**Kick-off: rubber tracked robot chassis, 100 kg class**

Growers, nurseries and small robot builders keep asking us for a bare, radio-controlled base on two rubber tracks. They want to bolt on their own deck, sprayer or mast and drive it along wet rows, where wheeled carts leave ruts. We will sell about 120 a year.

What it has to do:

- Carry 100 kg on a flat top that takes M8 bolts. The top is no more than 450 mm above the ground.
- Stay within 1,300 mm length and 1,000 mm width, and 150 kg with its battery.
- Press on soft ground with no more than 15 kPa on average when laden.
- Leave 80 mm free under the body, over a strip 300 mm wide midway between the tracks.
- Travel at 3 km/h or more and turn on the spot. It must restart on a 20 degree slope fully laden, and stay there with the power off.
- Survive a kerb that puts the whole laden weight on one running wheel.
- Run from 48 V, which our customers' chargers use, for 2 hours at a mean draw of 700 W.
- Work outdoors in mud and showers, up to 40 °C, with the customer's deck fitted.

There must be a red emergency stop, fitting the 22.5 mm panel hole of IEC 60947-5-1. Releasing it must not start anything. Stop and charging point must both be reachable with a deck on.

Works cost should stay below EUR 4,000, battery included. We are a small steel fabricator with no money for moulds or dedicated dies. One fitter builds each machine, and the customer must be able to change a track in the field with hand tools.

# The design

**What 250 kg asks of the machine**

At the limits, 150 kg of chassis and 100 kg of payload weigh 2,450 N. A 20 degree slope takes 2,450 × sin 20° = 840 N, plus about 185 N of rolling drag at an assumed 8%: 1,025 N in all. The kerb case puts 2,450 N on one wheel, be it an end wheel or a bogie's.

**Design decisions**

1. **Track footprint.** Each track is 150 mm wide with 640 mm on the ground, and their middles are 570 mm apart. Pressure is 2,450 / (2 × 0.64 × 0.15) = 12.8 kPa; a 100 mm track would give 19 kPa. Turning on the spot at an assumed friction of 0.7 needs 0.7 × 2,450 × 0.64 / 4 / 0.57 = 480 N per track, or 55 N m at the sprocket with drag. With 1,000 mm on the ground it would be 81 N m, more than the drive gives continuously. Sprocket and idler are raised, with the belt under them 54 mm above the ground, so the road wheels take kerbs up to about 50 mm.

2. **A thin tub with thick cheeks.** The body is a folded S235 tub, 2 mm thick and 360 mm wide, closed by two end plates. A 6 mm S355 doubler on each wall carries the running gear, and its cut holes set drive, pivots and axle tubes to each other. A 6 mm tub would add 0.87 m² × 4 mm × 7.85 = 27 kg and save only 6 kg of doublers, which is more than the mass in hand. The tubes carrying the end wheels cross inside the tub, so nothing hangs below its floor but nuts and screw tips.

3. **Top frame.** It is 25 mm square tube, 1,150 × 760 mm, with an 880 mm bar at the far end. The outer rails span 975 mm and have 2 mm walls. Half the payload at the middle deck hole gives 122 N m and 171 MPa at the drilled section. Welded sleeves keep the deck bolts from crushing the tubes.

4. **Bogies between fixed end wheels.** Six rigid wheels a side would let one hump lift the machine off the rest. Sprung arms follow the ground better, but add springs and pivots, which the cost aim speaks against. So two bogies a side rock 10 degrees each way, moving each wheel about 13 mm. The left and right bogies opposite each other share a 20 mm hard-chromed pin right across the tub: 2,450 N × 63.7 mm / 785 mm³ = 199 MPa.

5. **End wheels on replaceable screws.** A bent welded stub would scrap the body. Each end wheel instead runs on a 20 mm class 12.9 shoulder screw in a 16 mm hanger. The kerb gives 2,450 × 65 / 782 = 204 MPa, or 318 MPa if only the outer rim hits.

6. **One wheel everywhere.** Twelve road wheels and two upper rollers are the same 90 mm PA6 wheel, turned from bar because there is no mould. Two rims straddle the belt's guide lugs. Steel tolerance rings hold the 6004 bearings as the nylon swells.

7. **Motors lengthwise.** Motors in line with the sprockets lose: with brakes they are 180 mm long, so two need 360 mm in a 356 mm tub before any gearbox. A worm gearbox turns the corner.
   - Each 1 kW motor gives 3.2 N m × 30 × 0.73 = 70 N m, peak 140. The slope needs 49 N m per side and the turn 55. A worm starts less efficiently than it runs, but at peak torque a restart needs only 49 / (6.4 × 30) = 26%.
   - The size 063 gearbox is rated 120 N m at 2,800 rpm and 160 at 1,400, to be confirmed with the supplier.
   - At 100 rpm, twelve teeth of 50 mm pitch give 60 m/min, or 3.6 km/h.
   - A worm can't be trusted to lock. The 4 N m motor brake gives 120 N m through the gears; the slope pulls with 40.
   - The 6205 bearing beside the sprocket sees about 2.3 kN, from 733 N of pull and 870 N of preload on the overhung shaft. Its rating is about 14 kN.

8. **Belt and sprocket.** The endless belt is bought, with a steel core in each link for teeth and idler disc to bear on. The laser-cut wear-steel sprocket runs between the first road wheel's rims, 10 mm from its waist. That keeps the loop short, and the wheel still drops out downward.

9. **Idler that draws back.** Reversing into a stall loads the idler with 2 × 1,466 N of pull plus 870 N of preload, 3,800 N. Its axle, welded into a slider, sees 3,800 × 62 / 1,340 = 176 MPa. An M12 screw pushes the slider, which can go 50 mm back and 20 mm on. Drawn back, it gives 93 mm of slack; lifting the guide lugs over takes 57. The idler's hub is steel, like its bearings' rings, and grips them by 6 to 33 µm. The mean, 20 µm, takes about 13 from a C3 bearing's mean play of 20. At the worst match the bearings run tight, so the fitter turns each idler by hand on the bench and changes bearings that run stiff.

10. **Power, stop and air.** The 48 V, 40 Ah battery lies at the far end and balances the motors. I take it as 240 mm tall, a third more than a 30 Ah one on the same base; its strap stays 52 mm below the deck. Current passes a 100 A fuse, an isolator and a contactor. The stop button drops contactor and brakes, and takes away the driver's enable; only the start switch closes the contactor again. A fan in the far plate blows past the motors and out through the near plate. Contactor, receiver and interface board sit in a sealed box, and the potted driver on a bare aluminium bracket that carries its heat away.

11. **Leads.** Power runs in 16 mm² along the right wall. Small leads are clipped to the floor and the bracket's legs, and the aerial leaves the steel tub through a grommet.

**How each family is made at 120 a year**

- Tub, end plates, doublers, hangers, bogie plates, sprockets and trays: laser cut, folded where needed. Holes come with the outline, except the hangers' eyes.
- Frame and axle tubes: sawn and welded. Inner rails and cross rails get a vent hole for welding.
- Pins, posts, spacers, shafts, hubs and wheels: turned, with keyseats, flats and sliders milled.
- Hanger eyes and pivot bosses: reamed in line after welding, because the heat moves them.
- Body: powder coated after welding, with seats and threads masked.
- Bought: belts, motors, gearboxes, bearings, battery, driver, switchgear and the control box.

**Build order, and how it comes apart**

1. Weld the body in a jig, add the frame, ream and coat.
2. Push in the pivot pins. Hang the bogies, far end wheels and rollers; fit sliders and idlers.
3. Build each drive shaft, bearing and seal into its housing on the bench, and pass it out through the wall.
4. Slide on the gear motors; fit sprockets, then the first road wheels from below.
5. Hook each track on its sprocket, work it over the drawn-back idler, then tension and lock.
6. Fit panel units, control box, driver and leads, and the battery last.

For a track change, slacken clamp bolt and lock nut and wind the screw back. For a gear motor, lift out the driver on its bracket and pull the gearbox's end cap; then undo four screws from outside, slide the unit inward off its shaft and lift it out.

**Check against the brief**

- Payload 100 kg, flat top, M8: met on paper for a standing load, 171 MPa of S235's 235, with six sleeved holes. Jolts and fatigue at the welded sleeves must still be worked out.
- Top height: met, 400 mm of 450.
- Length and width: met, 1,153 mm of 1,300 with the idler fully out, and 883 mm of 1,000 over the tube plugs.
- Mass: met by estimate. I budgeted 111 kg; the pieces add up to about 133 kg of the 150 allowed, to be weighed.
- Ground pressure: met, 12.8 kPa of 15 at the mass limit.
- Clearance: met, 89 mm under the screw tips where 80 are asked. The wheel hangers beside the tracks come down to 51 mm.
- Speed: met, 3.6 km/h against 3. Slope, turning and holding: met by calculation, to be tested.
- Kerb: to be tested, welds and nylon rims above all. The end wheel's screw sees 318 MPa of bending at worst and about 100 from its tightening, where class 12.9 yields at about 1,080; the pivot pin, with the full 2,450 N on a wheel's outer rim, sees 2,450 × 100.2 / 785 = 313 MPa, so its rod must be ordered with a higher yield point. A bogie with it all on one wheel also presses its stop tab with 2,450 × 83 / 35 = 5,800 N; the tab and its welds are still to be calculated.
- 48 V: met. Two hours: met by calculation, as the 40 Ah battery at 80% of its capacity still gives 1,920 Wh × 0.8 / 700 W = 2.19 h. A 30 Ah one would do it only when new and run flat, 1,440 Wh / 700 W = 2.06 h, and miss it once aged. The larger one adds about 4 kg and some cost.
- 40 °C: cooling under a deck is to be tested. The idler's bearings stay tight by calculation: the widest seat, 46.983 mm, grips the smallest ring, 46.989 mm, by 6 µm, and the steel hub expands with the ring. An aluminium hub would lose even 10 µm of grip at about 39 °C; steel adds 1.3 kg for the two.
- Mud and showers: to be tested. The tub is open on top and relies on drain holes and sealed units; the motors' sealing is still to be agreed with their supplier.
- Stop and charging within reach: met; both are in the end plates, below the frame, the button's head 75 mm and the socket's cap 134 mm in from its ends. The red button has its 22.5 mm hole. That releasing the button starts nothing is to be tested on the wired machine.
- Track change with hand tools, and building by one fitter: to be tried.
- Cost: not costed; the parts list must be priced against the EUR 4,000 before release. One wheel pattern, laser-cut plate, bought drives and no moulds serve it.

design.py (build123d, millimetres) builds the pieces and their assembly, and ends with product, the parts list, where each made piece names the folder of its shop programs. Its other words: bodies: what moves as one, the first standing still; joins: how the copies of a body hold; joints: a tree, each at 0 in the pose drawn; stops: copies that meet at the end of a range; couples: gears, screws, belts and cables; followers: pushed along until they touch; rolls: how it runs on the floor; cables: drawn only; order: each copy with the way it comes from, and how far; show: about six seconds of the product at work; along: threaded on before the wire is fixed; carries: the load of its use; yearly: how many are made in a year; spec: the ratings, loads, sizes and flows of such a product; drives: what moves each axis; tools: tool points with their payload; tolerances: datums, sizes and fits that matter, by piece. Part 1 of 3:

FILE: design.py
"""Rubber tracked robot chassis, 100 kg class. X runs across, Y along the tracks from the stop button's end, Z up."""
import math

from build123d import *


SIDES = {"right": 1, "left": -1}
SHEET, END_PLATE, PLATE, BOGIE_PLATE, TAB, DISC, IDLER_DISC, TRAY, BRACKET = 2, 2, 6, 5, 16, 10, 8, 2, 4  # stock thicknesses
CUT_PLAY, WALL_PLAY = 0.4, 1.4  # a cut hole over what passes through it; the drive's holes in the tub are wider, as the doublers locate it
CLEAR = {3: 3.4, 4: 4.5, 6: 6.6, 8: 9, 10: 11}  # clearance holes
COARSE = {3: 0.5, 4: 0.7, 6: 1, 8: 1.25, 10: 1.5, 12: 1.75, 16: 2}  # ISO metric pitches
CLINCH = {4: (5.4, 7.9, 2), 6: (8.7, 11, 4)}  # self-clinching nuts: shank, body, height
EDGE = 0.5  # lead-in chamfer
DRILL_POINT = 0.18  # of a 140 degree drill, over its diameter
FOOT_LAND = 11  # from the edge of a folded foot to its screws

# Top frame
HEIGHT = 400
FRAME_L, FRAME_W, FAR_BAR_L = 1150, 760, 880
RAIL = (25, 1.5, 3)  # square tube: width, wall, corner radius
OUTER_RAIL = (25, 2, 3)  # heavier wall for the long span
TUBE = RAIL[0]
RAIL_Z = HEIGHT - TUBE / 2
DECK_HOLE_YS = (175, 525)  # for the buyer's M8 deck bolts
FAR_HOLE_XS = (-280, 280)  # two more in the far cross rail
DECK_SLEEVE_D, DECK_SLEEVE_HOLE = 12, 12.2  # a sleeve, welded in and dressed flush, keeps each bolt from crushing the tube
VENT_D = 4  # in the underside of each closed tube

# Tub
TUB_W, TUB_Z = 360, 95
TUB_NEAR, TUB_FAR = 105, 1000
TUB_L, TUB_H = TUB_FAR - TUB_NEAR, HEIGHT - TUB_Z
WALL_X, FLOOR_Z = TUB_W / 2, TUB_Z + SHEET
BEND_R = {2: 2, 4: 4}  # inside, by thickness
STOP_Z, STOP_HOLE = 314, 22.5  # IEC 60947-5-1 panel hole
SWITCH_X, SWITCH_HOLE = 36, 6.2
AERIAL_X, AERIAL_Z, GROMMET_HOLE = 90, 345, 8
DRAIN_D, DRAINS = 8, [(0, TUB_NEAR + 15), (0, TUB_FAR - 15)]
AIR_SLOT, AIR_PITCH = 6, 12  # narrower than a finger
OUTLETS, OUTLET_H, OUTLET_Z = 13, 24, 346  # the fan's air leaves above the gearboxes, sheltered by the frame

# On the far plate, within reach under a deck: each unit's (x, z), its screws and its opening
FAN, FAN_AT, FAN_HOLES = (80, 25), (-90, 185), [(x, z) for x in (-35.75, 35.75) for z in (-35.75, 35.75)]
INLET_LS = (44, 64, 72, 72, 64, 44)
ISOLATOR_AT, ISOLATOR_HOLES, ISOLATOR_HOLE = (70, 305), [(x, z) for x in (-22, 22) for z in (-22, 22)], 42
FUSE_AT, FUSE_HOLES, FUSE_L = (70, 205), [(0, -25), (0, 25)], 80
SOCKET_AT, SOCKET_HOLES, SOCKET_HOLE = (-10, 255), [(-20, 0), (20, 0)], 24
FAR_SCREWS = [(at[0] + x, at[1] + z) for at, holes in ((FAN_AT, FAN_HOLES), (ISOLATOR_AT, ISOLATOR_HOLES), (FUSE_AT, FUSE_HOLES),
              (SOCKET_AT, SOCKET_HOLES)) for x, z in holes]
INSERT_L = 10  # the units' M4 brass inserts

# Track
TRACK_X, TRACK_W = 285, 150
PITCH, LINKS, TEETH = 50, 46, 12
CARCASS, LUG_H, CORD = 12, 14, 5  # the cords lie CORD above the inner face
LUG_ROOT, LUG_TOP, LUG_SWEEP, LUG_END, CHANNEL = 24, 15, 16, 4, 22
DRIVE_HOLE_W, DRIVE_HOLE_L = 17, 27
CROSS_CORE = (70, 24, 2.5)  # across, along, thick: moulded in between the drive holes, it carries the cords on sprocket and idler
GUIDE_IN, GUIDE_OUT, GUIDE_H, GUIDE_ROOT, GUIDE_TOP = 9, 21, 16, 24, 12
PITCH_R = TEETH * PITCH / (2 * math.pi)
RIM_R = PITCH_R - CORD

# Wheels
DRIVE_Y, DRIVE_Z = 180, 171
WHEEL_D, WHEEL_W, WHEEL_GAP, WHEEL_ROUND = 90, 100, 46, 4
WHEEL_DISH_D, WHEEL_DISH = 76, 6
WAIST_D, WAIST_BORE, WHEEL_RELIEF_D = 38, 26, 36  # the bore keeps the spacer within the axle's lead-in
WAIST_ROUND = 8  # at the foot of each rim, which the guide lugs bend sideways in a turn
ROAD_YS, ROAD_Z = (265, 905), CARCASS + LUG_H + WHEEL_D / 2
ROLLER_Y, ROLLER_Z = 545, DRIVE_Z + RIM_R - WHEEL_D / 2
WHEEL_BEARING, IDLER_BEARING, DRIVE_BEARING = (20, 42, 12), (20, 47, 14), (25, 52, 15)  # 6004, 6204, 6205, all sealed
METAL_PRESS = 0.025
HUB_PRESS = 0.033  # the idler's outer rings turn under the track's pull; with H6 the steel hub's seat is the tighter part of N7
TOLERANCE_RING = (41.6, 44, 8)  # its waves, squeezed 0.2 a side, keep their grip on a wheel's bearing as the nylon swells
RING_LAND = 0.2  # the seat beside the ring, over the bearing
SLIP = 0.02  # a fixed axle under its bearings' bore; the inner rings are clamped
FLOAT = 0.8  # a wheel's or idler's first bearing seats on its shoulder; the second stops on the spacer, so far short of its own
WHEEL_CLIP, DRIVE_CLIP = (44.5, 1.85, 1.75), (55, 2.15, 2)  # DIN 472: groove, its width, the clip's thickness
CLIP_ROOM = 5  # from a wheel's dish to its bearing
BEARING_SPAN = WHEEL_W - 2 * (WHEEL_DISH + CLIP_ROOM)
SPACER_D, SPACER_L, SPACER_PLAY = 25, BEARING_SPAN - 2 * WHEEL_BEARING[2], 0.2

# Doublers, cross tubes and the hangers of the end wheels
DOUBLER_X = WALL_X + PLATE
DOUBLER_YS, DOUBLER_ZS, DOUBLER_LAND = (112, 997), (97, 198), 10
DOUBLER_WINDOWS, DOUBLER_ROUND = ((305, 428, 77), (482, 688, 77), (744, 886, 32)), 15  # from, to, height
AXLE_TUBE, AXLE_TUBE_Z, HANGER_LEAN = (30, 2.5, 5), 121, 10  # the tubes cross inside the tub, HANGER_LEAN beyond their wheels
HANGER_X, HANGER_WEB, HANGER_R = 220, 12, 20  # its outer face, the web round the tube, its eye
AXLE_TUBE_X = HANGER_X + 5
AXLE_BOLT, AXLE_BOLT_HEAD, AXLE_THREAD, AXLE_THREAD_L = (19.97, 120), (30, 14, 10), 16, 22  # ISO 7379 20 x 120, tightened to 100 N m
AXLE_SHIM, AXLE_WASHER, AXLE_NUT = (20.1, 28, 2), (17, 30, 3), (AXLE_THREAD, 24, 14.8)
AXLE_SLEEVE_D, AXLE_SLEEVE_NOSE, POST_SPIGOT_D, POST_SEAT_L = 36, 3, 24, 15
END_THREAD, END_TAP, END_DRILL, NIP = 10, 24, 30, 0.5  # tapped shaft ends stop NIP short of what their washer clamps

# Bogies
PIVOT_YS, PIVOT_Z = (455, 715), 126
BOGIE_HALF, BOGIE_DROP, BOGIE_SWING = 75, PIVOT_Z - ROAD_Z, 10
BOGIE_CROWN_R, BOGIE_TOE_R, BOGIE_CROTCH = 27, 17, 42
BOGIE_STACK, FORK_PLAY = 112, 0.4  # a wheel over its collars; the plates are welded on a gauge so much wider, and the screws draw them in
BOGIE_GAP = BOGIE_STACK + FORK_PLAY
BOGIE_W = BOGIE_GAP + 2 * BOGIE_PLATE
AXLE_FLATS, AXLE_FLAT_L = 16, 6  # each axle's ends lie in slots of the plates, which place it and keep it from turning
BOGIE_TUBE_D, NIPPLE_Z = 32, -25
BUSH, PIVOT_SEAL, THRUST_WASHER = (20.05, 24, 20), (20, 26, 4), (20.2, 34, 2)  # bore, outside, length
PIN_D, PIN_END_PLAY = 20, 0.5  # hard-chromed rod, sold f7; each runs right across, and can be drawn out
BOSS_W, BOSS_FROM, BOSS_BORE, SET_SCREW_X, SET_SCREW = 30, 162, 20.05, 169, (8, 10)
TAB_TOP, TAB_BOTTOM, TAB_KNEE, NOTCH_TOP = 28, 42, 212, 24  # below the pivot, and where it leaves the boss

# Sprocket and idler
TOOTH_R, TOOTH_ROOT, TOOTH_TIP = 102, 23, 9
SPOKES, SPOKE_W, WINDOW_RS, WINDOW_ROUND = 6, 16, (51, 78), 7
HUB_D, HUB_FLANGE_D, HUB_FLANGE, HUB_PCD = 60, 96, 10, 80
SPROCKET_BOSS_D, SPROCKET_HUB_ZS = 42, (-32, 18)  # from the track's middle
IDLER_HUB_W, IDLER_HUB_BORE, IDLER_RELIEF_D, IDLER_FLANGE, IDLER_SPACER_D = 48, 27, 41, 12, 26

# Tensioner
GUIDE_TUBE, GUIDE_YS, SCREW_PLATE = (40, 3, 6), (794, 950), 12  # EN 10219; its inner seam lies toward the tub
GUIDE_X = DOUBLER_X + GUIDE_TUBE[0] / 2
SLIDER_W, SLIDER_L, SLIDER_NOSE, SLIDER_CHAMFER = 32, 192.5, 20, 2.5  # it enters the tightest tube, and is clamped to the outer wall
SLIDER_X = GUIDE_X + GUIDE_TUBE[0] / 2 - GUIDE_TUBE[1] - SLIDER_W / 2
IDLER_PLUG_D = 24
SLACKEN, TIGHTEN = 50, 20  # drawn back, the idler gives 93 mm of slack; lifting the guide lugs over it and the wheels takes 57
CLAMP_BACK = 150  # from the idler's axis to the clamp bolt
TENSION_THREAD, TENSION_SCREW_L = 12, 100

# Drive
GEAR_RATIO, GEAR_CENTRES, GEAR_W, GEAR_HOLLOW_W = 30, 63, 103, 112  # worm gearbox, size 063
GEAR_SPIGOT_D, GEAR_PCD, GEAR_TAP, GEAR_BASE, GEAR_TOP, GEAR_INPUT = 80, 95, 14, 72, 102, 95
GEAR_FLANGE, GEAR_ENGAGED = (90, 14), 96  # its motor flange; how far the shaft runs into the hollow output, where it floats
MOTOR_SQUARE, MOTOR_SPIGOT_D, MOTOR_PCD, MOTOR_FLANGE = 80, 70, 90, 8  # 80 frame
MOTOR_D, MOTOR_L, MOTOR_BRAKE_L, MOTOR_SHAFT_D, MOTOR_SHAFT_L = 78, 135, 45, 19, 35
MOTOR_LEADS = {"U": (-18, 14), "V": (-18, 0), "W": (-18, -14), "hall": (18, 12), "brake": (18, -12)}
HOUSING_FLANGE_D, HOUSING_FLANGE, HOUSING_PCD, HOUSING_SCREWS = 114, 20, 100, 4
HOUSING_D, HOUSING_L, HOUSING_BORE, HOUSING_RECESS = 64, 92, 45, 5
HOUSING_X = WALL_X - SHEET - HOUSING_FLANGE
GEAR_X = HOUSING_X - GEAR_W / 2
SEAL = (32, 55, 7)  # DIN 3760
SHAFT_D, SHAFT_SLIP_D, SHAFT_SHOULDER_D = 25, 24.98, 31
SHAFT_SEAT_D = SHAFT_D + 0.01  # the bearing's inner ring turns under the track's pull, and is pressed on
BEARING_X = 222
KEY, KEY_SEAT, KEY_WAY = (8, 7, 36), 4, 3.3  # DIN 6885 A
SHAFT_XS = (GEAR_X + GEAR_HOLLOW_W / 2 - GEAR_ENGAGED, TRACK_X + SPROCKET_HUB_ZS[1] - 1)
SHOULDER_X = GEAR_X + GEAR_HOLLOW_W / 2 + 1
KEY_XS = (GEAR_X + 26, TRACK_X + sum(SPROCKET_HUB_ZS) / 2)
SEAL_SLEEVE = (SHAFT_D + 0.1, SEAL[0], TRACK_X + SPROCKET_HUB_ZS[0] - BEARING_X - DRIVE_BEARING[2])

# Driver on its bracket; the driver's X runs up the slope and its Y to the left
DRIVER, DRIVER_AT, DRIVER_SLOPE = (190, 130, 50), (60, 432, 306), 15
DRIVER_HOLES = [(x, y) for x in (-75, 75) for y in (-50, 50)]
CONNECTOR, CONNECTOR_AT, CONNECTOR_WAYS = (58, 27, 14), (-26, 22), (8, 0, -8)
TAPE = (50, 25, 1)  # under the connector
BRACKET_W, BRACKET_Y, BRACKET_FOOT, BRACKET_DECK = 56, 37, 32, (-188, 102)

# Control box and the tray in it; places are from the box's middle
BOX, BOX_Y, BOX_WALL, BOX_LID, BOX_R = (260, 130, 80), 637, 3, 12, 6
BOX_EAR, BOX_HOLES = (18, 5), [(x, y) for x in (-139, 139) for y in (-45, 45)]
LID_HOLES, BOX_POST_D, BOX_BOSS_H = [(x, y) for x in (-123, 123) for y in (-58, 58)], 10, 9
TRAY_SIZE, TRAY_HOLES = (240, 102), [(x, y) for x in (-114, 114) for y in (-23, 23)]
TRAY_Z = FLOOR_Z + BOX_WALL + BOX_BOSS_H + TRAY
CONTACTOR_AT, RECEIVER_AT, BOARD_AT, CONTROL_FUSE_AT, DIODE_AT = (76, 0), (24, 10), (-50, 0), (78, 40), (78, -40)
CONTACTOR_HOLES, RECEIVER_HOLES, BLOCK_HOLES = [(-28, 0), (28, 0)], [(0, -29), (0, 29)], [(-20, 0), (20, 0)]
CONTACTOR_STUD, BLOCK_TAB = (12, 52), (10, 16)  # each terminal's offset and height
BOARD, BOARD_R, BOARD_HOLE, STANDOFF = (110, 80, 1.6), 3, 3.2, (4.2, 8)
BOARD_HOLES = [(x, y) for x in (-50, 50) for y in (-35, 35)]
BOARD_PLUGS = {"supply": (36.7, 33), "contactor": (11, 33), "fan": (-44, 3), "receiver": (-24, 0), "switch": (26, -33), "stop": (8, -33),
               "driver": (-10, -33), "right brake": (-25, -33), "left brake": (-38, -33)}
BOARD_Z = TRAY_Z - TRAY + STANDOFF[1]
LEAD_D, POWER_D, THIN_D, CORE_D, AERIAL_D = 4, 8.5, 2.5, 1.7, 1.8
LEAD_Z, POWER_Z, ENTRY_H, ENTRY_LIP = TRAY_Z + 42, TRAY_Z + CONTACTOR_STUD[1], 14, 3
LEAD_WAYS = {**{plug: (BOARD_AT[0] + x, LEAD_D) for plug, (x, y) in BOARD_PLUGS.items() if y < 0},
             "minus": (-8, THIN_D), "aerial": (-100, AERIAL_D), "command": (RECEIVER_AT[0], LEAD_D)}  # through the near wall: x, diameter
POWER_WAYS = {"in": (CONTACTOR_STUD[0], POWER_D), "out": (-CONTACTOR_STUD[0], POWER_D), "fan": (28, LEAD_D)}  # through the right wall: y, diameter

# The three leads to the near plate, the battery's leads along the right wall, and their clips
HARNESS_X, HARNESS_WAYS = -36, {"aerial": -4.5, "stop": -0.5, "switch": 4.5}
CABLE_CLIP, CLIP_WINDOW, FLOOR_CLIP_YS, LEG_CLIP_ZS = (25, 25, 2), (14, 6), (420, 320), (220, 280)
POWER_CLIP, POWER_WINDOW, POWER_CLIP_YS = (40, 40, 2), (28, 9), (760, 870)
POWER_RUNS = {"fan": -9, "plus": 0, "minus": 9}  # above POWER_Z

# Battery
BATTERY, BATTERY_Y = (260, 155, 240), 814
BATTERY_TRAY_W, BATTERY_LIP, BATTERY_PLAY = 326, 25, 1
STRAP_W, STRAP_FOOT, PAD_L, PAD, PAD_SQUEEZE = 60, 28, 250, 10, 3
STRAP_X = BATTERY[0] / 2 + 3 + TRAY / 2
HANDLE, HANDLE_Y = (130, 36, 8), 54  # two folding handles, drawn folded

DRIVER_PLACE = Pos(DRIVER_AT) * Rot(DRIVER_SLOPE, 0, 0) * Rot(0, 0, 90)
STRAP_HOLES = [(s * (STRAP_X + STRAP_FOOT - FOOT_LAND), y) for s in (1, -1) for y in (-17, 17)]
PART_HOLES = [(at[0] + x, at[1] + y) for at, holes in ((CONTACTOR_AT, CONTACTOR_HOLES), (RECEIVER_AT, RECEIVER_HOLES),
              (CONTROL_FUSE_AT, BLOCK_HOLES), (DIODE_AT, BLOCK_HOLES)) for x, y in holes]
STANDOFF_HOLES = [(BOARD_AT[0] + x, BOARD_AT[1] + y) for x, y in BOARD_HOLES]
BRACKET_X = DRIVER_AT[0] - BRACKET_Y
BRACKET_LEG_YS = [(DRIVER_PLACE * Pos(x, 0, -BRACKET / 2)).position.Y for x in BRACKET_DECK]
BRACKET_HOLES = [(BRACKET_X + x, y + s * (BRACKET_FOOT - FOOT_LAND)) for s, y in zip((-1, 1), BRACKET_LEG_YS) for x in (-15, 15)]
FLOOR_HOLES = BRACKET_HOLES + [(x, BOX_Y + y) for x, y in BOX_HOLES] + [(x, BATTERY_Y + y) for x, y in STRAP_HOLES]
AXLE_TUBES, PIVOTS = [(y + HANGER_LEAN, AXLE_TUBE_Z) for y in ROAD_YS], [(y, PIVOT_Z) for y in PIVOT_YS]
STUBS = [(y, ROAD_Z) for y in ROAD_YS] + [(ROLLER_Y, ROLLER_Z)]
UP = (Align.CENTER, Align.CENTER, Align.MIN)
DOWN = (Align.CENTER, Align.CENTER, Align.MAX)


def ring_of(diameter, count, start=0):
    """Points on a pitch circle."""
    turns = [math.radians(start + 360 * k / count) for k in range(count)]
    return [(diameter / 2 * math.cos(t), diameter / 2 * math.sin(t)) for t in turns]


HUB_HOLES, HOUSING_HOLES = ring_of(HUB_PCD, SPOKES), ring_of(HOUSING_PCD, HOUSING_SCREWS)
GEAR_HOLES, MOTOR_HOLES = ring_of(GEAR_PCD, 4, 45), ring_of(MOTOR_PCD, 4, 45)


# ---------------------------------------------------------------- the track's path

def belt_runs(idler_y):
    """Straights and arcs of the cord line, from the sprocket's top: (centre, radius, angle of the normal, length, is an arc)."""
    wheels = [((DRIVE_Y, DRIVE_Z), PITCH_R), ((idler_y, DRIVE_Z), PITCH_R)]
    wheels += [((y, ROAD_Z), WHEEL_D / 2 + CORD) for y in reversed(ROAD_YS)]
    runs, normal = [], math.pi / 2
    for (a, ra), (b, rb) in zip(wheels, wheels[1:] + wheels[:1]):
        span = math.dist(a, b)
        leave = math.atan2(b[1] - a[1], b[0] - a[0]) + math.acos((ra - rb) / span)
        if runs:
            runs.append((a, ra, normal, ra * ((normal - leave) % math.tau), True))
        runs.append((a, ra, leave, math.sqrt(span**2 - (ra - rb)**2), False))
        normal = leave
    return runs + [(*wheels[0], normal, PITCH_R * ((normal - math.pi / 2) % math.tau), True)]


def taut_idler_y():
    """Where the idler stands when the track is taut."""
    y = TUB_FAR
    for _ in range(12):
        y += (LINKS * PITCH - sum(run[3] for run in belt_runs(y))) / 2
    return y


IDLER_Y = taut_idler_y()
RUNS = belt_runs(IDLER_Y)
SLIDER_END_Y = IDLER_Y + SLIDER_NOSE - SLIDER_L
CLAMP_SLOT_Y = IDLER_Y - CLAMP_BACK + (TIGHTEN - SLACKEN) / 2 - sum(GUIDE_YS) / 2
CLAMP_SLOT_L = SLACKEN + TIGHTEN + END_THREAD + 0.2


def on_belt(s, height, ahead=0):
    """(y, z) at s along the cords, so high above the inner face and so far ahead at that height."""
    s %= LINKS * PITCH
    for (y, z), radius, normal, length, is_arc in RUNS:
        if s <= length + 1e-6:
            break
        s -= length
    normal, ahead = (normal - s / radius - ahead / (radius + height - CORD), 0) if is_arc else (normal, ahead + s)
    radius += height - CORD
    return y + radius * math.cos(normal) + ahead * math.sin(normal), z + radius * math.sin(normal) - ahead * math.cos(normal)


def belt_block(rows, low, high, root, top):
    """A tapered block on the belt through rows of (x at the root, x at the top, s)."""
    corners = ((0, low, -root / 2), (0, low, root / 2), (1, high, top / 2), (1, high, -top / 2))
    return Solid.make_loft([Wire.make_polygon([(row[k], *on_belt(row[2], h, a)) for k, h, a in corners]) for row in rows], ruled=True)


def make_track():
    links, half = [k * PITCH for k in range(LINKS)], TRACK_W / 2
    knee = (CHANNEL / 2 + half - LUG_END) / 2
    with BuildPart() as p:
        with BuildSketch(Plane.YZ):
            for height, mode in ((CARCASS, Mode.ADD), (0, Mode.SUBTRACT)):
                with BuildLine():
                    s = 0
                    for *_, length, is_arc in RUNS:
                        start, middle, end = (on_belt(s + length * k / 2, height) for k in range(3))
                        ThreePointArc(start, middle, end) if is_arc else Line(start, end)
                        s += length
                make_face(mode=mode)
        extrude(amount=half, both=True)
        add([belt_block([(w * CHANNEL / 2, w * CHANNEL / 2, s), (w * knee, w * knee, s + w * LUG_SWEEP), (w * half, w * (half - LUG_END), s)],
                        CARCASS - 3, CARCASS + LUG_H, LUG_ROOT, LUG_TOP) for s in links for w in (1, -1)])
        add([belt_block([(w * GUIDE_IN, w * (GUIDE_IN + 1), s), (w * GUIDE_OUT, w * (GUIDE_OUT - 3), s)], 3, -GUIDE_H, GUIDE_ROOT, GUIDE_TOP)
             for s in links for w in (1, -1)])
        add([belt_block([(x, x, s + PITCH / 2) for x in (-DRIVE_HOLE_W / 2, DRIVE_HOLE_W / 2)], -3, CARCASS + 3, DRIVE_HOLE_L - 2, DRIVE_HOLE_L)
             for s in links], mode=Mode.SUBTRACT)
    return p.part


# ---------------------------------------------------------------- shapes that several pieces share

def square_tube(section, length):
    """Along X, centred."""
    width, wall, radius = section
    with BuildPart() as p:
        with BuildSketch(Plane.YZ):
            RectangleRounded(width, width, radius)
            RectangleRounded(width - 2 * wall, width - 2 * wall, radius - wall, mode=Mode.SUBTRACT)
        extrude(amount=length / 2, both=True)
    return p.part


def vented_rail(length):
    with BuildPart() as p:
        add(square_tube(RAIL, length))
        Cylinder(VENT_D / 2, TUBE, align=DOWN, mode=Mode.SUBTRACT)
    return p.part


def folded(line, thickness, width):
    """Sheet folded along a middle line of (x, z), centred in Y."""
    with BuildPart() as p:
        with BuildSketch(Plane.XZ):
            with BuildLine():
                FilletPolyline(*line, radius=BEND_R[thickness] + thickness / 2)
            trace(line_width=thickness)
        extrude(amount=width / 2, both=True)
    return p.part


def turned(outline):
    """An outline of (diameter, z) revolved about Z."""
    with BuildPart() as p:
        with BuildSketch(Plane.XZ):
            with BuildLine():
                Polyline([(d / 2, z) for d, z in outline], close=True)
            make_face()
        revolve(axis=Axis.Z)
    return p.part


def stepped(steps, edge=EDGE):
    """The outline of a shaft from rows of (diameter, from, to), its outside corners chamfered."""
    line, sizes = [], [0, *(d for d, _, _ in steps), 0]
    for (d, z0, z1), before, after in zip(steps, sizes, sizes[2:]):
        line += [(d - 2 * edge, z0), (d, z0 + edge)] if d > before + 2 * edge else [(d, z0)]
        line += [(d, z1 - edge), (d - 2 * edge, z1)] if d > after + 2 * edge else [(d, z1)]
    return line


def bored(steps, edge=EDGE):
    """The outline of a through bore from rows of (diameter, from, to), both mouths chamfered."""
    line = [point for d, z0, z1 in steps for point in ((d, z0), (d, z1))]
    (d0, z0), (d1, z1) = line[0], line[-1]
    return [(d0 + 2 * edge, z0), (d0, z0 + edge), *line[1:-1], (d1, z1 - edge), (d1 + 2 * edge, z1)]


def hollow(outside, inside):
    return turned(stepped(outside) + bored(inside)[::-1])


def tapped_hole(thread, tap, drill):
    """The room of a blind tapped hole, from z = 0 downward."""
    core = thread - COARSE[thread]
    return turned([(0, 0), (thread + 1, 0), (thread, -EDGE), (thread, -tap), (core, -tap), (core, -drill), (0, -drill - DRILL_POINT * core)])


def shaft(steps, both_ends=False):
    """A stepped shaft with a tapped hole in its upper end, or in both."""
    low, high = steps[0][1], steps[-1][2]
    with BuildPart() as p:
        add(turned([(0, low), *stepped(steps), (0, high)]))
        with Locations(Pos(0, 0, high), *[Pos(0, 0, low) * Rot(180, 0, 0)] * both_ends):
            add(tapped_hole(END_THREAD, END_TAP, END_DRILL), mode=Mode.SUBTRACT)
    return p.part


def sleeve_outlines(bore, outside, length):
    return stepped([(outside, 0, length)], 0.3), bored([(bore, 0, length)], 0.3)


def sleeve(*sizes):
    outside, inside = sleeve_outlines(*sizes)
    return turned(outside + inside[::-1])


# ---------------------------------------------------------------- welded body

def make_near_end_bar():
    return square_tube(RAIL, FRAME_W)


def make_far_end_bar():
    return square_tube(RAIL, FAR_BAR_L)


def make_outer_rail():
    with BuildPart() as p:
        add(square_tube(OUTER_RAIL, FRAME_L - 2 * TUBE))
        with Locations([(y - FRAME_L / 2, 0) for y in DECK_HOLE_YS]):
            Hole(DECK_SLEEVE_HOLE / 2)
    return p.part


def make_deck_sleeve():
    with BuildPart() as p:
        Cylinder(DECK_SLEEVE_D / 2, TUBE)
        Hole(CLEAR[8] / 2)
    return p.part


def make_inner_rail():
    return vented_rail(TUB_FAR - TUBE)


def make_near_cross_rail():
    return vented_rail(TUB_W)


def make_far_cross_rail():
    with BuildPart() as p:
        add(vented_rail(FRAME_W - 2 * TUBE))
        with Locations([(x, 0) for x in FAR_HOLE_XS]):
            Hole(DECK_SLEEVE_HOLE / 2)
    return p.part


TUB_LINE = [(s * (WALL_X - SHEET / 2), z) for s, z in ((-1, HEIGHT), (-1, TUB_Z + SHEET / 2), (1, TUB_Z + SHEET / 2), (1, HEIGHT))]


def tube_hole():
    with BuildSketch() as s:
        RectangleRounded(AXLE_TUBE[0] + CUT_PLAY, AXLE_TUBE[0] + CUT_PLAY, AXLE_TUBE[2] - 1)
    return s.sketch


def wall_holes(play):
    """The drive's bore and screw holes and the holes for axle tubes and pivot bosses, in (y, z); play is the drive's."""
    with BuildSketch() as s:
        with Locations((DRIVE_Y, DRIVE_Z)):
            Circle((HOUSING_D + play) / 2)
            with Locations(HOUSING_HOLES + GEAR_HOLES):
                Circle((CLEAR[8] + play - CUT_PLAY) / 2)
        with Locations(AXLE_TUBES):
            add(tube_hole())
        with Locations(PIVOTS):
            RectangleRounded(BOSS_W + CUT_PLAY, BOSS_W + CUT_PLAY, EDGE)
    return s.sketch


def make_tub():
    with BuildPart() as p:
        with Locations((0, (TUB_NEAR + TUB_FAR) / 2)):
            add(folded(TUB_LINE, SHEET, TUB_L))
        with BuildSketch(Plane.YZ):
            add(wall_holes(WALL_PLAY))
        extrude(amount=TUB_W, both=True, mode=Mode.SUBTRACT)
        with Locations(FLOOR_HOLES):
            Hole(CLINCH[6][0] / 2)
        with Locations(DRAINS):
            Hole(DRAIN_D / 2)
    return p.part


def end_plate_outline(height):
    with BuildSketch() as s:
        Rectangle(TUB_W, height, align=(Align.CENTER, Align.MIN))
        fillet(s.vertices().group_by(Axis.Y)[0], BEND_R[SHEET] + SHEET)
    return s.sketch


def make_near_end_plate():
    with BuildPart() as p:
        extrude(end_plate_outline(TUB_H), END_PLATE)
        for x, z, d in ((0, STOP_Z, STOP_HOLE), (SWITCH_X, STOP_Z, SWITCH_HOLE), (AERIAL_X, AERIAL_Z, GROMMET_HOLE)):
            with Locations((x, z - TUB_Z)):
                Hole(d / 2)
        with BuildSketch():
            with Locations((0, OUTLET_Z - TUB_Z)), GridLocations(AIR_PITCH, 0, OUTLETS, 1):
                SlotOverall(OUTLET_H, AIR_SLOT, rotation=90)
        extrude(amount=END_PLATE, mode=Mode.SUBTRACT)
    return p.part


def make_far_end_plate():
    """Its Z points into the tub."""
    with BuildPart() as p:
        with BuildSketch():
            add(end_plate_outline(TUB_H - TUBE))
            with Locations((0, -TUB_Z)):
                for spots, d in ((FAR_SCREWS, CLEAR[4]), ([ISOLATOR_AT], ISOLATOR_HOLE), ([SOCKET_AT], SOCKET_HOLE)):
                    with Locations(spots):
                        Circle(d / 2, mode=Mode.SUBTRACT)
                for k, length in enumerate(INLET_LS):
                    with Locations((FAN_AT[0], FAN_AT[1] + AIR_PITCH * (k - (len(INLET_LS) - 1) / 2))):
                        SlotOverall(length, AIR_SLOT, mode=Mode.SUBTRACT)
        extrude(amount=END_PLATE)
    return p.part


def make_wall_doubler():
    """Drawn in (y, z). Its cut holes set the drive, the axle tubes, the pivots and the roller to each other."""
    (near, far), (low, high) = DOUBLER_YS, DOUBLER_ZS
    half = AXLE_SLEEVE_D / 2 + DOUBLER_LAND
    crown, post = DRIVE_Z + HOUSING_FLANGE_D / 2 + 6, ROLLER_Z + half
    with BuildPart() as p:
        with BuildSketch() as s:
            Polygon((near, low), (far, low), (far, high), (ROLLER_Y + 2 * half, high), (ROLLER_Y + half, post), (ROLLER_Y - half, post),
                    (ROLLER_Y - 2 * half, high), (2 * DRIVE_Y - near + half, high), (2 * DRIVE_Y - near - half, crown), (near, crown), align=None)
            fillet(s.vertices(), 8)
            add(wall_holes(CUT_PLAY), mode=Mode.SUBTRACT)
            with Locations((ROLLER_Y, ROLLER_Z)):
                Circle((POST_SPIGOT_D + CUT_PLAY) / 2, mode=Mode.SUBTRACT)
            for y0, y1, height in DOUBLER_WINDOWS:
                with Locations(((y0 + y1) / 2, low + DOUBLER_LAND + 2 + height / 2)):
                    RectangleRounded(y1 - y0, height, DOUBLER_ROUND, mode=Mode.SUBTRACT)
        extrude(amount=PLATE)
    return p.part


def make_axle_tube():
    return square_tube(AXLE_TUBE, 2 * AXLE_TUBE_X)


def make_wheel_hanger():
    """Drawn in (y, z) from the wheel's axis. The axle tube runs through it; the eye is reamed once both are welded in."""
    half, rise = AXLE_TUBE[0] / 2 + HANGER_WEB, AXLE_TUBE_Z - ROAD_Z
    left, right = HANGER_LEAN - half, HANGER_LEAN + half
    knee = Vector(right, rise - half)
    heel = Vector(HANGER_R, 0).rotate(Axis.Z, math.degrees(math.atan2(knee.Y, knee.X) - math.acos(HANGER_R / knee.length)))
    crown = Vector(left, rise + half)
    toe = Vector(HANGER_R, 0).rotate(Axis.Z, math.degrees(math.atan2(crown.Y, crown.X) + math.acos(HANGER_R / crown.length)))
    with BuildPart() as p:
        with BuildSketch() as s:
            with BuildLine():
                Polyline(heel, knee, (right, rise + half), crown, toe)
                ThreePointArc(toe, (0, -HANGER_R), heel)
            make_face()
            fillet([v for v in s.vertices() if v.Y > HANGER_R], HANGER_WEB)
            with Locations((HANGER_LEAN, rise)):
                add(tube_hole(), mode=Mode.SUBTRACT)
        extrude(amount=TAB)
        add(turned([(0, 0), *bored([(WHEEL_BEARING[0], 0, TAB)]), (0, TAB)]), mode=Mode.SUBTRACT)
    return p.part


POST_L = HANGER_X - DOUBLER_X
POST_STEPS = [(POST_SPIGOT_D, 1 - PLATE, 0), (AXLE_SLEEVE_D, 0, POST_L)]
POST_BORES = [(AXLE_THREAD, 1 - PLATE, POST_L - POST_SEAT_L), (WHEEL_BEARING[0], POST_L - POST_SEAT_L, POST_L)]
AXLE_SLEEVE_L = TRACK_X - BEARING_SPAN / 2 - HANGER_X
AXLE_SLEEVE_STEPS = [(AXLE_SLEEVE_D, 0, AXLE_SLEEVE_L - AXLE_SLEEVE_NOSE), (SPACER_D, AXLE_SLEEVE_L - AXLE_SLEEVE_NOSE, AXLE_SLEEVE_L)]
AXLE_SLEEVE_BORE = [(WHEEL_BEARING[0] + SPACER_PLAY, 0, AXLE_SLEEVE_L)]
PIN_HALF = BOGIE_W / 2 + THRUST_WASHER[2] + PIN_END_PLAY  # from the track's middle to the pin's end, and to the boss
PIN_STEPS = [(PIN_D, -TRACK_X - PIN_HALF, TRACK_X + PIN_HALF)]
BOSS_L = TRACK_X - PIN_HALF - BOSS_FROM


def make_roller_post():
    """Its spigot stands in the doubler; the roller's bolt is located in its bore and screws into its foot."""
    return hollow(POST_STEPS, POST_BORES)


def make_axle_sleeve():
    """The axle bolt draws it against hanger or post, so that the two take the wheel's moment together."""
    return hollow(AXLE_SLEEVE_STEPS, AXLE_SLEEVE_BORE)


def make_pivot_pin():
    return shaft(PIN_STEPS, both_ends=True)


def make_pivot_boss():
    """Z runs outward from its inner end, Y up. The set screw holds the pin."""
    with BuildPart() as p:
        Box(BOSS_W, BOSS_W, BOSS_L, align=UP)
        add(turned([(0, 0), *bored([(BOSS_BORE, 0, BOSS_L)]), (0, BOSS_L)]), mode=Mode.SUBTRACT)
        with Locations(Pos(0, 0, SET_SCREW_X - BOSS_FROM) * Rot(-90, 0, 0)):
            Cylinder(SET_SCREW[0] / 2, BOSS_W, align=UP, mode=Mode.SUBTRACT)
    return p.part


def make_stop_tab():
    """Drawn in (x, z) from the pivot's axis: a gusset under the boss, whose nose ends the bogie's swing."""
    top, nose = -BOSS_W / 2, TRACK_X - BOGIE_GAP / 2
    with BuildPart() as p:
        with BuildSketch():
            Polygon((DOUBLER_X, top), (DOUBLER_X, -TAB_TOP), (TAB_KNEE - 8, -TAB_BOTTOM), (nose, -TAB_BOTTOM), (nose, -TAB_TOP),
                    (TAB_KNEE + 4, -TAB_TOP), (TAB_KNEE - 4, top), align=None)
        extrude(amount=TAB)
    return p.part


# ---------------------------------------------------------------- tensioner and idler

def make_guide_tube():
    with BuildPart() as p:
        add(square_tube(GUIDE_TUBE, GUIDE_YS[1] - GUIDE_YS[0]))
        with BuildSketch():
            with Locations((CLAMP_SLOT_Y, 0)):
                SlotOverall(CLAMP_SLOT_L, CLEAR[END_THREAD])
        extrude(amount=GUIDE_TUBE[0], mode=Mode.SUBTRACT)
    return p.part


def make_screw_plate():
    with BuildPart() as p:
        Box(GUIDE_TUBE[0], GUIDE_TUBE[0], SCREW_PLATE, align=UP)
        Hole(TENSION_THREAD / 2)
    return p.part


def make_slider():
    """Along X from the idler's axis, which is Z."""
    with BuildPart() as p:
        with Locations((SLIDER_NOSE - SLIDER_L / 2, 0)):
            Box(SLIDER_L, SLIDER_W, SLIDER_W)
        chamfer(p.edges().filter_by(Plane.XY), SLIDER_CHAMFER)
        Hole(IDLER_PLUG_D / 2)
        with Locations((-CLAMP_BACK, 0)):
            Hole(END_THREAD / 2)
    return p.part


IDLER_OUT = TRACK_X - SLIDER_X - SLIDER_W / 2
IDLER_AXLE_STEPS = [(IDLER_PLUG_D - 0.1, 4 - SLIDER_W, 0), (IDLER_SPACER_D + 1, 0, IDLER_OUT - IDLER_HUB_W / 2),
                    (IDLER_BEARING[0] - SLIP, IDLER_OUT - IDLER_HUB_W / 2, IDLER_OUT + IDLER_HUB_W / 2 - NIP)]
IDLER_FLANGE_ZS = (-IDLER_DISC / 2 - IDLER_FLANGE, -IDLER_DISC / 2)
IDLER_SEAT_Z = IDLER_HUB_W / 2 - IDLER_BEARING[2]
IDLER_HUB_STEPS = [(HUB_D, -IDLER_HUB_W / 2, IDLER_FLANGE_ZS[0]), (HUB_FLANGE_D, *IDLER_FLANGE_ZS), (HUB_D, IDLER_FLANGE_ZS[1], IDLER_HUB_W / 2)]
IDLER_SHOULDERS = (FLOAT - IDLER_SEAT_Z, IDLER_SEAT_Z)
IDLER_BORE_ZS = (-IDLER_HUB_W / 2, IDLER_SHOULDERS[0], IDLER_SHOULDERS[0] + 1, IDLER_SHOULDERS[1] - 1, IDLER_SHOULDERS[1], IDLER_HUB_W / 2)
IDLER_SEAT_D = IDLER_BEARING[1] - HUB_PRESS
IDLER_HUB_BORES = list(zip((IDLER_SEAT_D, IDLER_RELIEF_D, IDLER_HUB_BORE, IDLER_RELIEF_D, IDLER_SEAT_D), IDLER_BORE_ZS, IDLER_BORE_ZS[1:]))
IDLER_SPACER = (IDLER_BEARING[0] + SPACER_PLAY, IDLER_SPACER_D, 2 * IDLER_SEAT_Z)


def make_idler_axle():
    return shaft(IDLER_AXLE_STEPS)


def make_idler_hub():
    with BuildPart() as p:
        add(hollow(IDLER_HUB_STEPS, IDLER_HUB_BORES))
        with Locations(HUB_HOLES):
            Hole(8 / 2)
    return p.part


def make_idler_spacer():
    return sleeve(*IDLER_SPACER)


def disc_holes():
    """Bore, screw holes and the windows between the spokes of sprocket and idler."""
    with BuildSketch() as s:
        Circle(WINDOW_RS[1])
        Circle(WINDOW_RS[0], mode=Mode.SUBTRACT)
        with PolarLocations(WINDOW_RS[1], SPOKES):
            Rectangle(WINDOW_RS[1], SPOKE_W, mode=Mode.SUBTRACT)
        fillet(s.vertices(), WINDOW_ROUND)
        Circle((HUB_D + CUT_PLAY) / 2)
        with Locations(HUB_HOLES):
            Circle(CLEAR[8] / 2)
    return s.sketch


def make_idler_disc():
    with BuildPart() as p:
        with BuildSketch():
            Circle(RIM_R)
            add(disc_holes(), mode=Mode.SUBTRACT)
        extrude(amount=IDLER_DISC)
    return p.part


# ---------------------------------------------------------------- road wheels and bogies

SEAT_Z = SPACER_L / 2
DISH_Z, WHEEL_SEAT_D = WHEEL_W / 2 - WHEEL_DISH, WHEEL_BEARING[1] + RING_LAND
RING_Z = SEAT_Z + (WHEEL_BEARING[2] - TOLERANCE_RING[2]) / 2
RING_GROOVE = (TOLERANCE_RING[1], RING_Z, RING_Z + TOLERANCE_RING[2])
CLIP_GROOVE = (WHEEL_CLIP[0], BEARING_SPAN / 2, BEARING_SPAN / 2 + WHEEL_CLIP[1])
WHEEL_ENDS = {1: (SEAT_Z, [RING_GROOVE, CLIP_GROOVE]), -1: (SEAT_Z - FLOAT, [RING_GROOVE])}  # each end's shoulder and grooves; the outer one locates
WHEEL_EDGE = 1.5


def wheel_bores(shoulder):
    return [(WHEEL_DISH_D, DISH_Z, WHEEL_W / 2), (WHEEL_SEAT_D, shoulder, DISH_Z), (WHEEL_RELIEF_D, shoulder - 1, shoulder)]


def make_road_wheel():
    """Two rims straddle the track's guide lugs; their inner edges are rounded so that they don't climb them."""
    with BuildPart() as p:
        Cylinder(WHEEL_D / 2, WHEEL_W)
        chamfer(p.edges().filter_by(GeomType.CIRCLE), WHEEL_EDGE)
        Cylinder(WHEEL_D, WHEEL_GAP, mode=Mode.SUBTRACT)
        fillet([e for e in p.edges().filter_by(GeomType.CIRCLE) if abs(e.arc_center.Z) < WHEEL_GAP / 2 + 1], WHEEL_ROUND)
        Cylinder(WAIST_D / 2, WHEEL_GAP)
        fillet([e for e in p.edges().filter_by(GeomType.CIRCLE) if abs(e.radius - WAIST_D / 2) < 0.01], WAIST_ROUND)
        for end, (shoulder, grooves) in WHEEL_ENDS.items():
            for d, z0, z1 in wheel_bores(shoulder) + grooves:
                with Locations((0, 0, end * (z0 + z1) / 2)):
                    Cylinder(d / 2, z1 - z0, mode=Mode.SUBTRACT)
        Hole(WAIST_BORE / 2)
        chamfer([e for e in p.edges().filter_by(GeomType.CIRCLE)
                 if any(abs(e.radius - d / 2) + abs(abs(e.arc_center.Z) - z1) < 0.01 for d, _, z1 in wheel_bores(SEAT_Z)[:2])], EDGE)
    return p.part


WHEEL_SPACER = (WHEEL_BEARING[0] + SPACER_PLAY, SPACER_D, SPACER_L)
WHEEL_COLLAR = (WHEEL_BEARING[0] + SPACER_PLAY, SPACER_D + 1, (BOGIE_STACK - BEARING_SPAN) / 2)
END_DISC = (10.5, 30, 8)  # thick enough not to cone under an M10 bolt at 25 N m
BOGIE_AXLE_STEPS = [(WHEEL_BEARING[0] - SLIP, NIP - BOGIE_STACK / 2 - BOGIE_PLATE, BOGIE_STACK / 2 + BOGIE_PLATE - NIP)]
PIVOT_SEAL_Z = BOGIE_W / 2 - PIVOT_SEAL[2] - EDGE
BOGIE_TUBE_BORES = [(PIVOT_SEAL[1], -BOGIE_W / 2, -PIVOT_SEAL_Z), (BUSH[1], -PIVOT_SEAL_Z, PIVOT_SEAL_Z), (PIVOT_SEAL[1], PIVOT_SEAL_Z, BOGIE_W / 2)]
NIPPLE_PLACE, NIPPLE_THREAD = Pos(0, BOGIE_TUBE_D / 2, NIPPLE_Z) * Rot(-90, 0, 0), 6


def make_wheel_spacer():
    return sleeve(*WHEEL_SPACER)


def make_wheel_collar():
    return sleeve(*WHEEL_COLLAR)


def make_end_disc():
    return sleeve(*END_DISC)


def make_bogie_axle():
    with BuildPart() as p:
        add(shaft(BOGIE_AXLE_STEPS, both_ends=True))
        with Locations([(x * AXLE_FLATS, 0, z * BOGIE_AXLE_STEPS[0][2]) for x in (1, -1) for z in (1, -1)]):
            Box(AXLE_FLATS, 2 * AXLE_FLATS, 2 * AXLE_FLAT_L, mode=Mode.SUBTRACT)
    return p.part


def make_bogie_tube():
    """A lip seal at each mouth keeps the grease in and the mud out."""
    with BuildPart() as p:
        add(hollow([(BOGIE_TUBE_D, -BOGIE_W / 2, BOGIE_W / 2)], BOGIE_TUBE_BORES))
        with Locations(NIPPLE_PLACE):
            Cylinder(NIPPLE_THREAD / 2, BOGIE_TUBE_D / 2, align=DOWN, mode=Mode.SUBTRACT)
    return p.part


def bogie_outline():
    """An inverted V about the pivot; the ground presses each axle against the round end of its slot."""
    toe = Vector(BOGIE_HALF, -BOGIE_DROP)
    crotch = Vector(0, -BOGIE_CROTCH)
    back = math.degrees(math.atan2(toe.Y, toe.X) + math.acos((BOGIE_CROWN_R - BOGIE_TOE_R) / toe.length))
    sole = math.degrees(math.atan2(toe.Y - crotch.Y, toe.X) - math.acos(-BOGIE_TOE_R / (toe - crotch).length))
    shoulder = Vector(BOGIE_CROWN_R, 0).rotate(Axis.Z, back)
    instep, tip, heel = (toe + Vector(BOGIE_TOE_R, 0).rotate(Axis.Z, a) for a in (back, (back + sole) / 2, sole))
    with BuildSketch() as slot:
        Circle((WHEEL_BEARING[0] + CUT_PLAY) / 2)
        Rectangle(2 * BOGIE_TOE_R, 2 * BOGIE_TOE_R, align=(Align.CENTER, Align.MAX))
        Rectangle(AXLE_FLATS + CUT_PLAY, 4 * BOGIE_TOE_R, mode=Mode.INTERSECT)
        with Locations((0, -BOGIE_TOE_R)):
            Trapezoid(AXLE_FLATS + 8, 10, 68)
    with BuildSketch() as s:
        with BuildLine():
            RadiusArc((0, BOGIE_CROWN_R), shoulder, BOGIE_CROWN_R)
            Line(shoulder, instep)
            ThreePointArc(instep, tip, heel)
            Line(heel, crotch)
            mirror(about=Plane.YZ)
        make_face()
        Circle((BOGIE_TUBE_D + CUT_PLAY) / 2, mode=Mode.SUBTRACT)
        with Locations((-BOGIE_HALF, -BOGIE_DROP), (BOGIE_HALF, -BOGIE_DROP)):
            add(slot.sketch, mode=Mode.SUBTRACT)
    return s.sketch


def make_outer_bogie_plate():
    with BuildPart() as p:
        with BuildSketch() as s:
            add(bogie_outline())
            fillet(s.vertices().sort_by_distance((0, -BOGIE_CROTCH))[0], 20)
        extrude(amount=BOGIE_PLATE)
    return p.part


def make_inner_bogie_plate():
    """The flanks of its notch lie flat on the stop tab at each end of the swing."""
    flank = [Vector(TAB / 2, -depth).rotate(Axis.Z, BOGIE_SWING) for depth in (BOGIE_DROP + BOGIE_TOE_R, NOTCH_TOP + 1)]
    with BuildPart() as p:
        with BuildSketch():
            add(bogie_outline())
            Polygon(*[(v.X, v.Y) for v in flank], *[(-v.X, v.Y) for v in flank[::-1]], align=None, mode=Mode.SUBTRACT)
        extrude(amount=BOGIE_PLATE)
    return p.part


# ---------------------------------------------------------------- drive

def make_sprocket():
    foot = math.sqrt(RIM_R**2 - (TOOTH_ROOT / 2)**2) - 1
    with BuildPart() as p:
        with BuildSketch() as s:
            Circle(RIM_R)
            with PolarLocations(0, TEETH, start_angle=180 / TEETH):
                Polygon((foot, -TOOTH_ROOT / 2), (TOOTH_R, -TOOTH_TIP / 2), (TOOTH_R, TOOTH_TIP / 2), (foot, TOOTH_ROOT / 2), align=None)
            fillet([v for v in s.vertices() if math.hypot(v.X, v.Y) > TOOTH_R - 1], 4)
            add(disc_holes(), mode=Mode.SUBTRACT)
        extrude(amount=DISC)
    return p.part


FLANGE_ZS = (-DISC / 2 - HUB_FLANGE, -DISC / 2)
SPROCKET_HUB_STEPS = [(SPROCKET_BOSS_D, SPROCKET_HUB_ZS[0], FLANGE_ZS[0]), (HUB_FLANGE_D, *FLANGE_ZS), (HUB_D, -DISC / 2, DISC / 2),
                      (SPROCKET_BOSS_D, DISC / 2, SPROCKET_HUB_ZS[1])]


def keyway(bore, width, depth):
    """The room for a key in a hub, toward +X."""
    with BuildPart() as p:
        Box(bore / 2 + depth, width, 2 * GEAR_HOLLOW_W, align=(Align.MIN, Align.CENTER, Align.CENTER))
    return p.part


def make_sprocket_hub():
    with BuildPart() as p:
        add(hollow(SPROCKET_HUB_STEPS, [(SHAFT_D, *SPROCKET_HUB_ZS)]))
        add(keyway(SHAFT_D, KEY[0], KEY_WAY), mode=Mode.SUBTRACT)
        with Locations(HUB_HOLES):
            Hole(8 / 2)
    return p.part


SHAFT_STEPS = [(SHAFT_SLIP_D, SHAFT_XS[0], SHOULDER_X), (SHAFT_SHOULDER_D, SHOULDER_X, BEARING_X),
               (SHAFT_SEAT_D, BEARING_X, BEARING_X + DRIVE_BEARING[2]), (SHAFT_SLIP_D, BEARING_X + DRIVE_BEARING[2], SHAFT_XS[1])]


def make_drive_shaft():
    """Its Z is the distance from the chassis' middle."""
    with BuildPart() as p:
        add(shaft(SHAFT_STEPS))
        with BuildSketch(Plane.YZ.offset(SHAFT_D / 2 - KEY_SEAT)):
            with Locations([(0, x) for x in KEY_XS]):
                SlotOverall(KEY[2], KEY[0], rotation=90)
        extrude(amount=KEY[1], mode=Mode.SUBTRACT)
    return p.part


def make_seal_sleeve():
    return sleeve(*SEAL_SLEEVE)


HOUSING_STEPS = [(HOUSING_FLANGE_D, 0, HOUSING_FLANGE), (HOUSING_D, HOUSING_FLANGE, HOUSING_L)]
HOUSING_SEAT_Z, HOUSING_SEAL_Z = BEARING_X - HOUSING_X, HOUSING_L - SEAL[2]
HOUSING_BORES = [(GEAR_SPIGOT_D, 0, HOUSING_RECESS), (HOUSING_BORE, HOUSING_RECESS, HOUSING_SEAT_Z),
                 (DRIVE_BEARING[1] - METAL_PRESS, HOUSING_SEAT_Z, HOUSING_SEAL_Z), (SEAL[1], HOUSING_SEAL_Z, HOUSING_L)]
HOUSING_GROOVE = (DRIVE_CLIP[0], HOUSING_SEAT_Z + DRIVE_BEARING[2], HOUSING_SEAT_Z + DRIVE_BEARING[2] + DRIVE_CLIP[1])

def make_bearing_housing():
    """Bearing, circlip, seal and shaft go in on the bench. Its recess takes the gearbox's spigot, whose screws pass through from outside."""
    with BuildPart() as p:
        add(hollow(HOUSING_STEPS, HOUSING_BORES))
        with Locations((0, 0, HOUSING_GROOVE[1])):
            Cylinder(DRIVE_CLIP[0] / 2, DRIVE_CLIP[1], align=UP, mode=Mode.SUBTRACT)
        with Locations(HOUSING_HOLES):
            Hole(8 / 2)
        with Locations(GEAR_HOLES):
            Hole(CLEAR[8] / 2)
    return p.part


WORM_AXIS = Pos(0, GEAR_CENTRES, 0) * Rot(0, 90, 0)


def make_gearbox_case():
    """Z is the output's axis, X points to the motor, Y up."""
    with BuildPart() as p:
        with BuildSketch():
            with Locations((0, (GEAR_TOP - GEAR_BASE) / 2)):
                RectangleRounded(2 * GEAR_BASE, GEAR_TOP + GEAR_BASE, 10)
        extrude(amount=GEAR_W / 2 - 6, both=True)
        with Locations([(0, y, z) for y in (GEAR_TOP, -GEAR_BASE) for z in (-30, -15, 0, 15, 30)]):
            Box(2 * GEAR_BASE, 10, 9, mode=Mode.SUBTRACT)
        Cylinder(GEAR_PCD / 2 + 7.5, GEAR_W)
        Cylinder(GEAR_SPIGOT_D / 2 - 0.02, GEAR_HOLLOW_W - 1)
        with Locations(WORM_AXIS):
            Cylinder(34, GEAR_INPUT, align=UP)
        with BuildSketch(Plane(WORM_AXIS).offset(GEAR_INPUT)):
            RectangleRounded(GEAR_FLANGE[0], GEAR_FLANGE[0], 8)
            with Locations(MOTOR_HOLES):
                Circle(6 / 2, mode=Mode.SUBTRACT)
        extrude(amount=-GEAR_FLANGE[1])
        Cylinder(56, 60, mode=Mode.SUBTRACT)
        Hole(22.55)
        with Locations(WORM_AXIS):
            add(turned([(0, -68), (25.1, -68), (25.1, -55), (42, -55), (42, 55), (35.1, 55), (35.1, GEAR_INPUT - 4),
                        (MOTOR_SPIGOT_D, GEAR_INPUT - 4), (MOTOR_SPIGOT_D, GEAR_INPUT), (0, GEAR_INPUT)]), mode=Mode.SUBTRACT)
        with Locations([(x, y, s * (GEAR_W - GEAR_TAP) / 2) for x, y in GEAR_HOLES for s in (1, -1)]):
            Cylinder(8 / 2, GEAR_TAP, mode=Mode.SUBTRACT)
    return p.part


def make_output_cap():
    """Pushed on the free spigot, over the end of the hollow output."""
    bore, inside = GEAR_SPIGOT_D - 0.04, (GEAR_HOLLOW_W - GEAR_W) / 2 + 1.5
    return turned([(bore, 0), (bore + 3, 0), (bore + 3, inside + 1.5), (0, inside + 1.5), (0, inside), (bore, inside)])


def make_worm_wheel():
    """On its hollow shaft; drawn at the pitch circle."""
    with BuildPart() as p:
        Cylinder(48.5, 30)
        Cylinder(28, 59.8)
        Cylinder(22.5, GEAR_HOLLOW_W)
        Hole(SHAFT_D / 2)
        add(keyway(SHAFT_D, KEY[0], KEY_WAY), mode=Mode.SUBTRACT)
    return p.part


def make_worm():
    """With its hollow input; drawn at the pitch circle."""
    socket = GEAR_INPUT - MOTOR_SHAFT_L - 1
    with BuildPart() as p:
        add(turned([(0, -67), (25, -67), (25, -54.9), (28.8, -54.9), (28.8, 44), (40, 44), (40, 54.9), (35, 54.9), (35, GEAR_INPUT - 5),
                    (MOTOR_SHAFT_D, GEAR_INPUT - 5), (MOTOR_SHAFT_D, socket), (0, socket)]))
        with Locations((MOTOR_SHAFT_D / 2, 0, socket)):
            Box(5.6, 6, MOTOR_SHAFT_L, align=UP, mode=Mode.SUBTRACT)
    return p.part


def make_motor_housing():
    """Z runs from the flange to the tail."""
    with BuildPart() as p:
        with BuildSketch():
            RectangleRounded(MOTOR_SQUARE, MOTOR_SQUARE, 6)
            with Locations(MOTOR_HOLES):
                Circle(CLEAR[6] / 2, mode=Mode.SUBTRACT)
        extrude(amount=MOTOR_FLANGE)
        Cylinder(MOTOR_SPIGOT_D / 2 - 0.01, 3, align=DOWN)
        Cylinder(MOTOR_D / 2, MOTOR_L, align=UP)
        with BuildSketch(Plane.XY.offset(MOTOR_FLANGE + 8)):
            with PolarLocations(MOTOR_D / 2, 24):
                Rectangle(3, 5)
        extrude(amount=MOTOR_L - MOTOR_FLANGE - 16, mode=Mode.SUBTRACT)
        with Locations((0, 0, MOTOR_FLANGE)):
            Cylinder(35.5, MOTOR_L - 2 * MOTOR_FLANGE, align=UP, mode=Mode.SUBTRACT)
        Hole(10.05)
    return p.part


def make_motor_stator():
    """Lamination stack with its winding heads."""
    return turned([(48, 14), (66, 14), (66, 25), (71, 25), (71, 110), (66, 110), (66, 121), (48, 121), (48, 110), (43, 110), (43, 25), (48, 25)])


def make_motor_rotor():
    """Shaft with its key, the magnets and the brake disc."""
    low, high = MOTOR_FLANGE + 0.1, MOTOR_L - MOTOR_FLANGE - 0.1
    with BuildPart() as p:
        add(turned([(0, -MOTOR_SHAFT_L), (MOTOR_SHAFT_D - 0.02, -MOTOR_SHAFT_L), (MOTOR_SHAFT_D - 0.02, -3), (20, -3), (20, low), (26, low),
                    (26, 25), (42, 25), (42, 110), (26, 110), (26, high), (20, high), (20, MOTOR_L + 3), (58, MOTOR_L + 3),
                    (58, MOTOR_L + 9), (0, MOTOR_L + 9)]))
        with Locations((MOTOR_SHAFT_D / 2 - 0.5, 0, 3 - MOTOR_SHAFT_L)):
            Box(6, 6, 25, align=UP)
    return p.part


def make_motor_brake():
    """Spring-applied brake under the tail cover, with the outlets of the leads."""
    tail = MOTOR_L + MOTOR_BRAKE_L
    with BuildPart() as p:
        add(turned([(64, MOTOR_L), (MOTOR_D - 2, MOTOR_L), (MOTOR_D - 2, tail - 5), (MOTOR_D - 12, tail), (0, tail), (0, tail - 8),
                    (30, tail - 8), (30, MOTOR_L + 9.3), (64, MOTOR_L + 9.3)]))
        with Locations([(x, y, tail) for x, y in MOTOR_LEADS.values()]):
            Cylinder(5, 5, align=UP)
    return p.part


# ---------------------------------------------------------------- brackets and electrics

def on_bracket(y, z):
    """A place in the chassis as (x, z) of the driver."""
    local = (DRIVER_PLACE.inverse() * Pos(0, y, z)).position
    return local.X, local.Z


FOOT_Z = FLOOR_Z + BRACKET / 2
BRACKET_LINE = [on_bracket(BRACKET_LEG_YS[0] - BRACKET_FOOT, FOOT_Z), on_bracket(BRACKET_LEG_YS[0], FOOT_Z), *[(x, -BRACKET / 2) for x in BRACKET_DECK],
                on_bracket(BRACKET_LEG_YS[1], FOOT_Z), on_bracket(BRACKET_LEG_YS[1] + BRACKET_FOOT, FOOT_Z)]


def hat_line(half, rise, foot):
    """The middle line of a hat section that stands on z = 0."""
    right = [(half, rise - TRAY / 2), (half, TRAY / 2), (half + foot, TRAY / 2)]
    return [(-x, z) for x, z in right[::-1]] + right


STRAP_LINE = hat_line(STRAP_X, BATTERY[2] + PAD - PAD_SQUEEZE + TRAY, STRAP_FOOT)
LIP_X = BATTERY[1] / 2 + BATTERY_PLAY + BEND_R[TRAY] + TRAY / 2
BATTERY_TRAY_LINE = [(-LIP_X, BATTERY_LIP), (-LIP_X, TRAY / 2), (LIP_X, TRAY / 2), (LIP_X, BATTERY_LIP)]


def make_driver_bracket():
    """Bare aluminium, as it carries the driver's heat away; its legs stand between the motors, and sway at 30 Hz, above the lugs' 20."""
    with BuildPart() as p:
        with Locations((0, BRACKET_Y)):
            add(folded(BRACKET_LINE, BRACKET, BRACKET_W))
        Box(DRIVER[0], DRIVER[1], BRACKET, align=DOWN)
        with Locations(DRIVER_HOLES):
            Cylinder(CLEAR[4] / 2, BRACKET, align=DOWN, mode=Mode.SUBTRACT)
        with Locations([DRIVER_PLACE.inverse() * Pos(x, y, FOOT_Z) for x, y in BRACKET_HOLES]):
            Cylinder(CLEAR[6] / 2, 2 * BRACKET, mode=Mode.SUBTRACT)
    return p.part


def make_electrics_tray():
    with BuildPart() as p:
        with BuildSketch():
            RectangleRounded(*TRAY_SIZE, 5)
            for holes, d in ((TRAY_HOLES, CLEAR[4]), (PART_HOLES, CLINCH[4][0]), (STANDOFF_HOLES, STANDOFF[0])):
                with Locations(holes):
                    Circle(d / 2, mode=Mode.SUBTRACT)
        extrude(amount=TRAY)
    return p.part
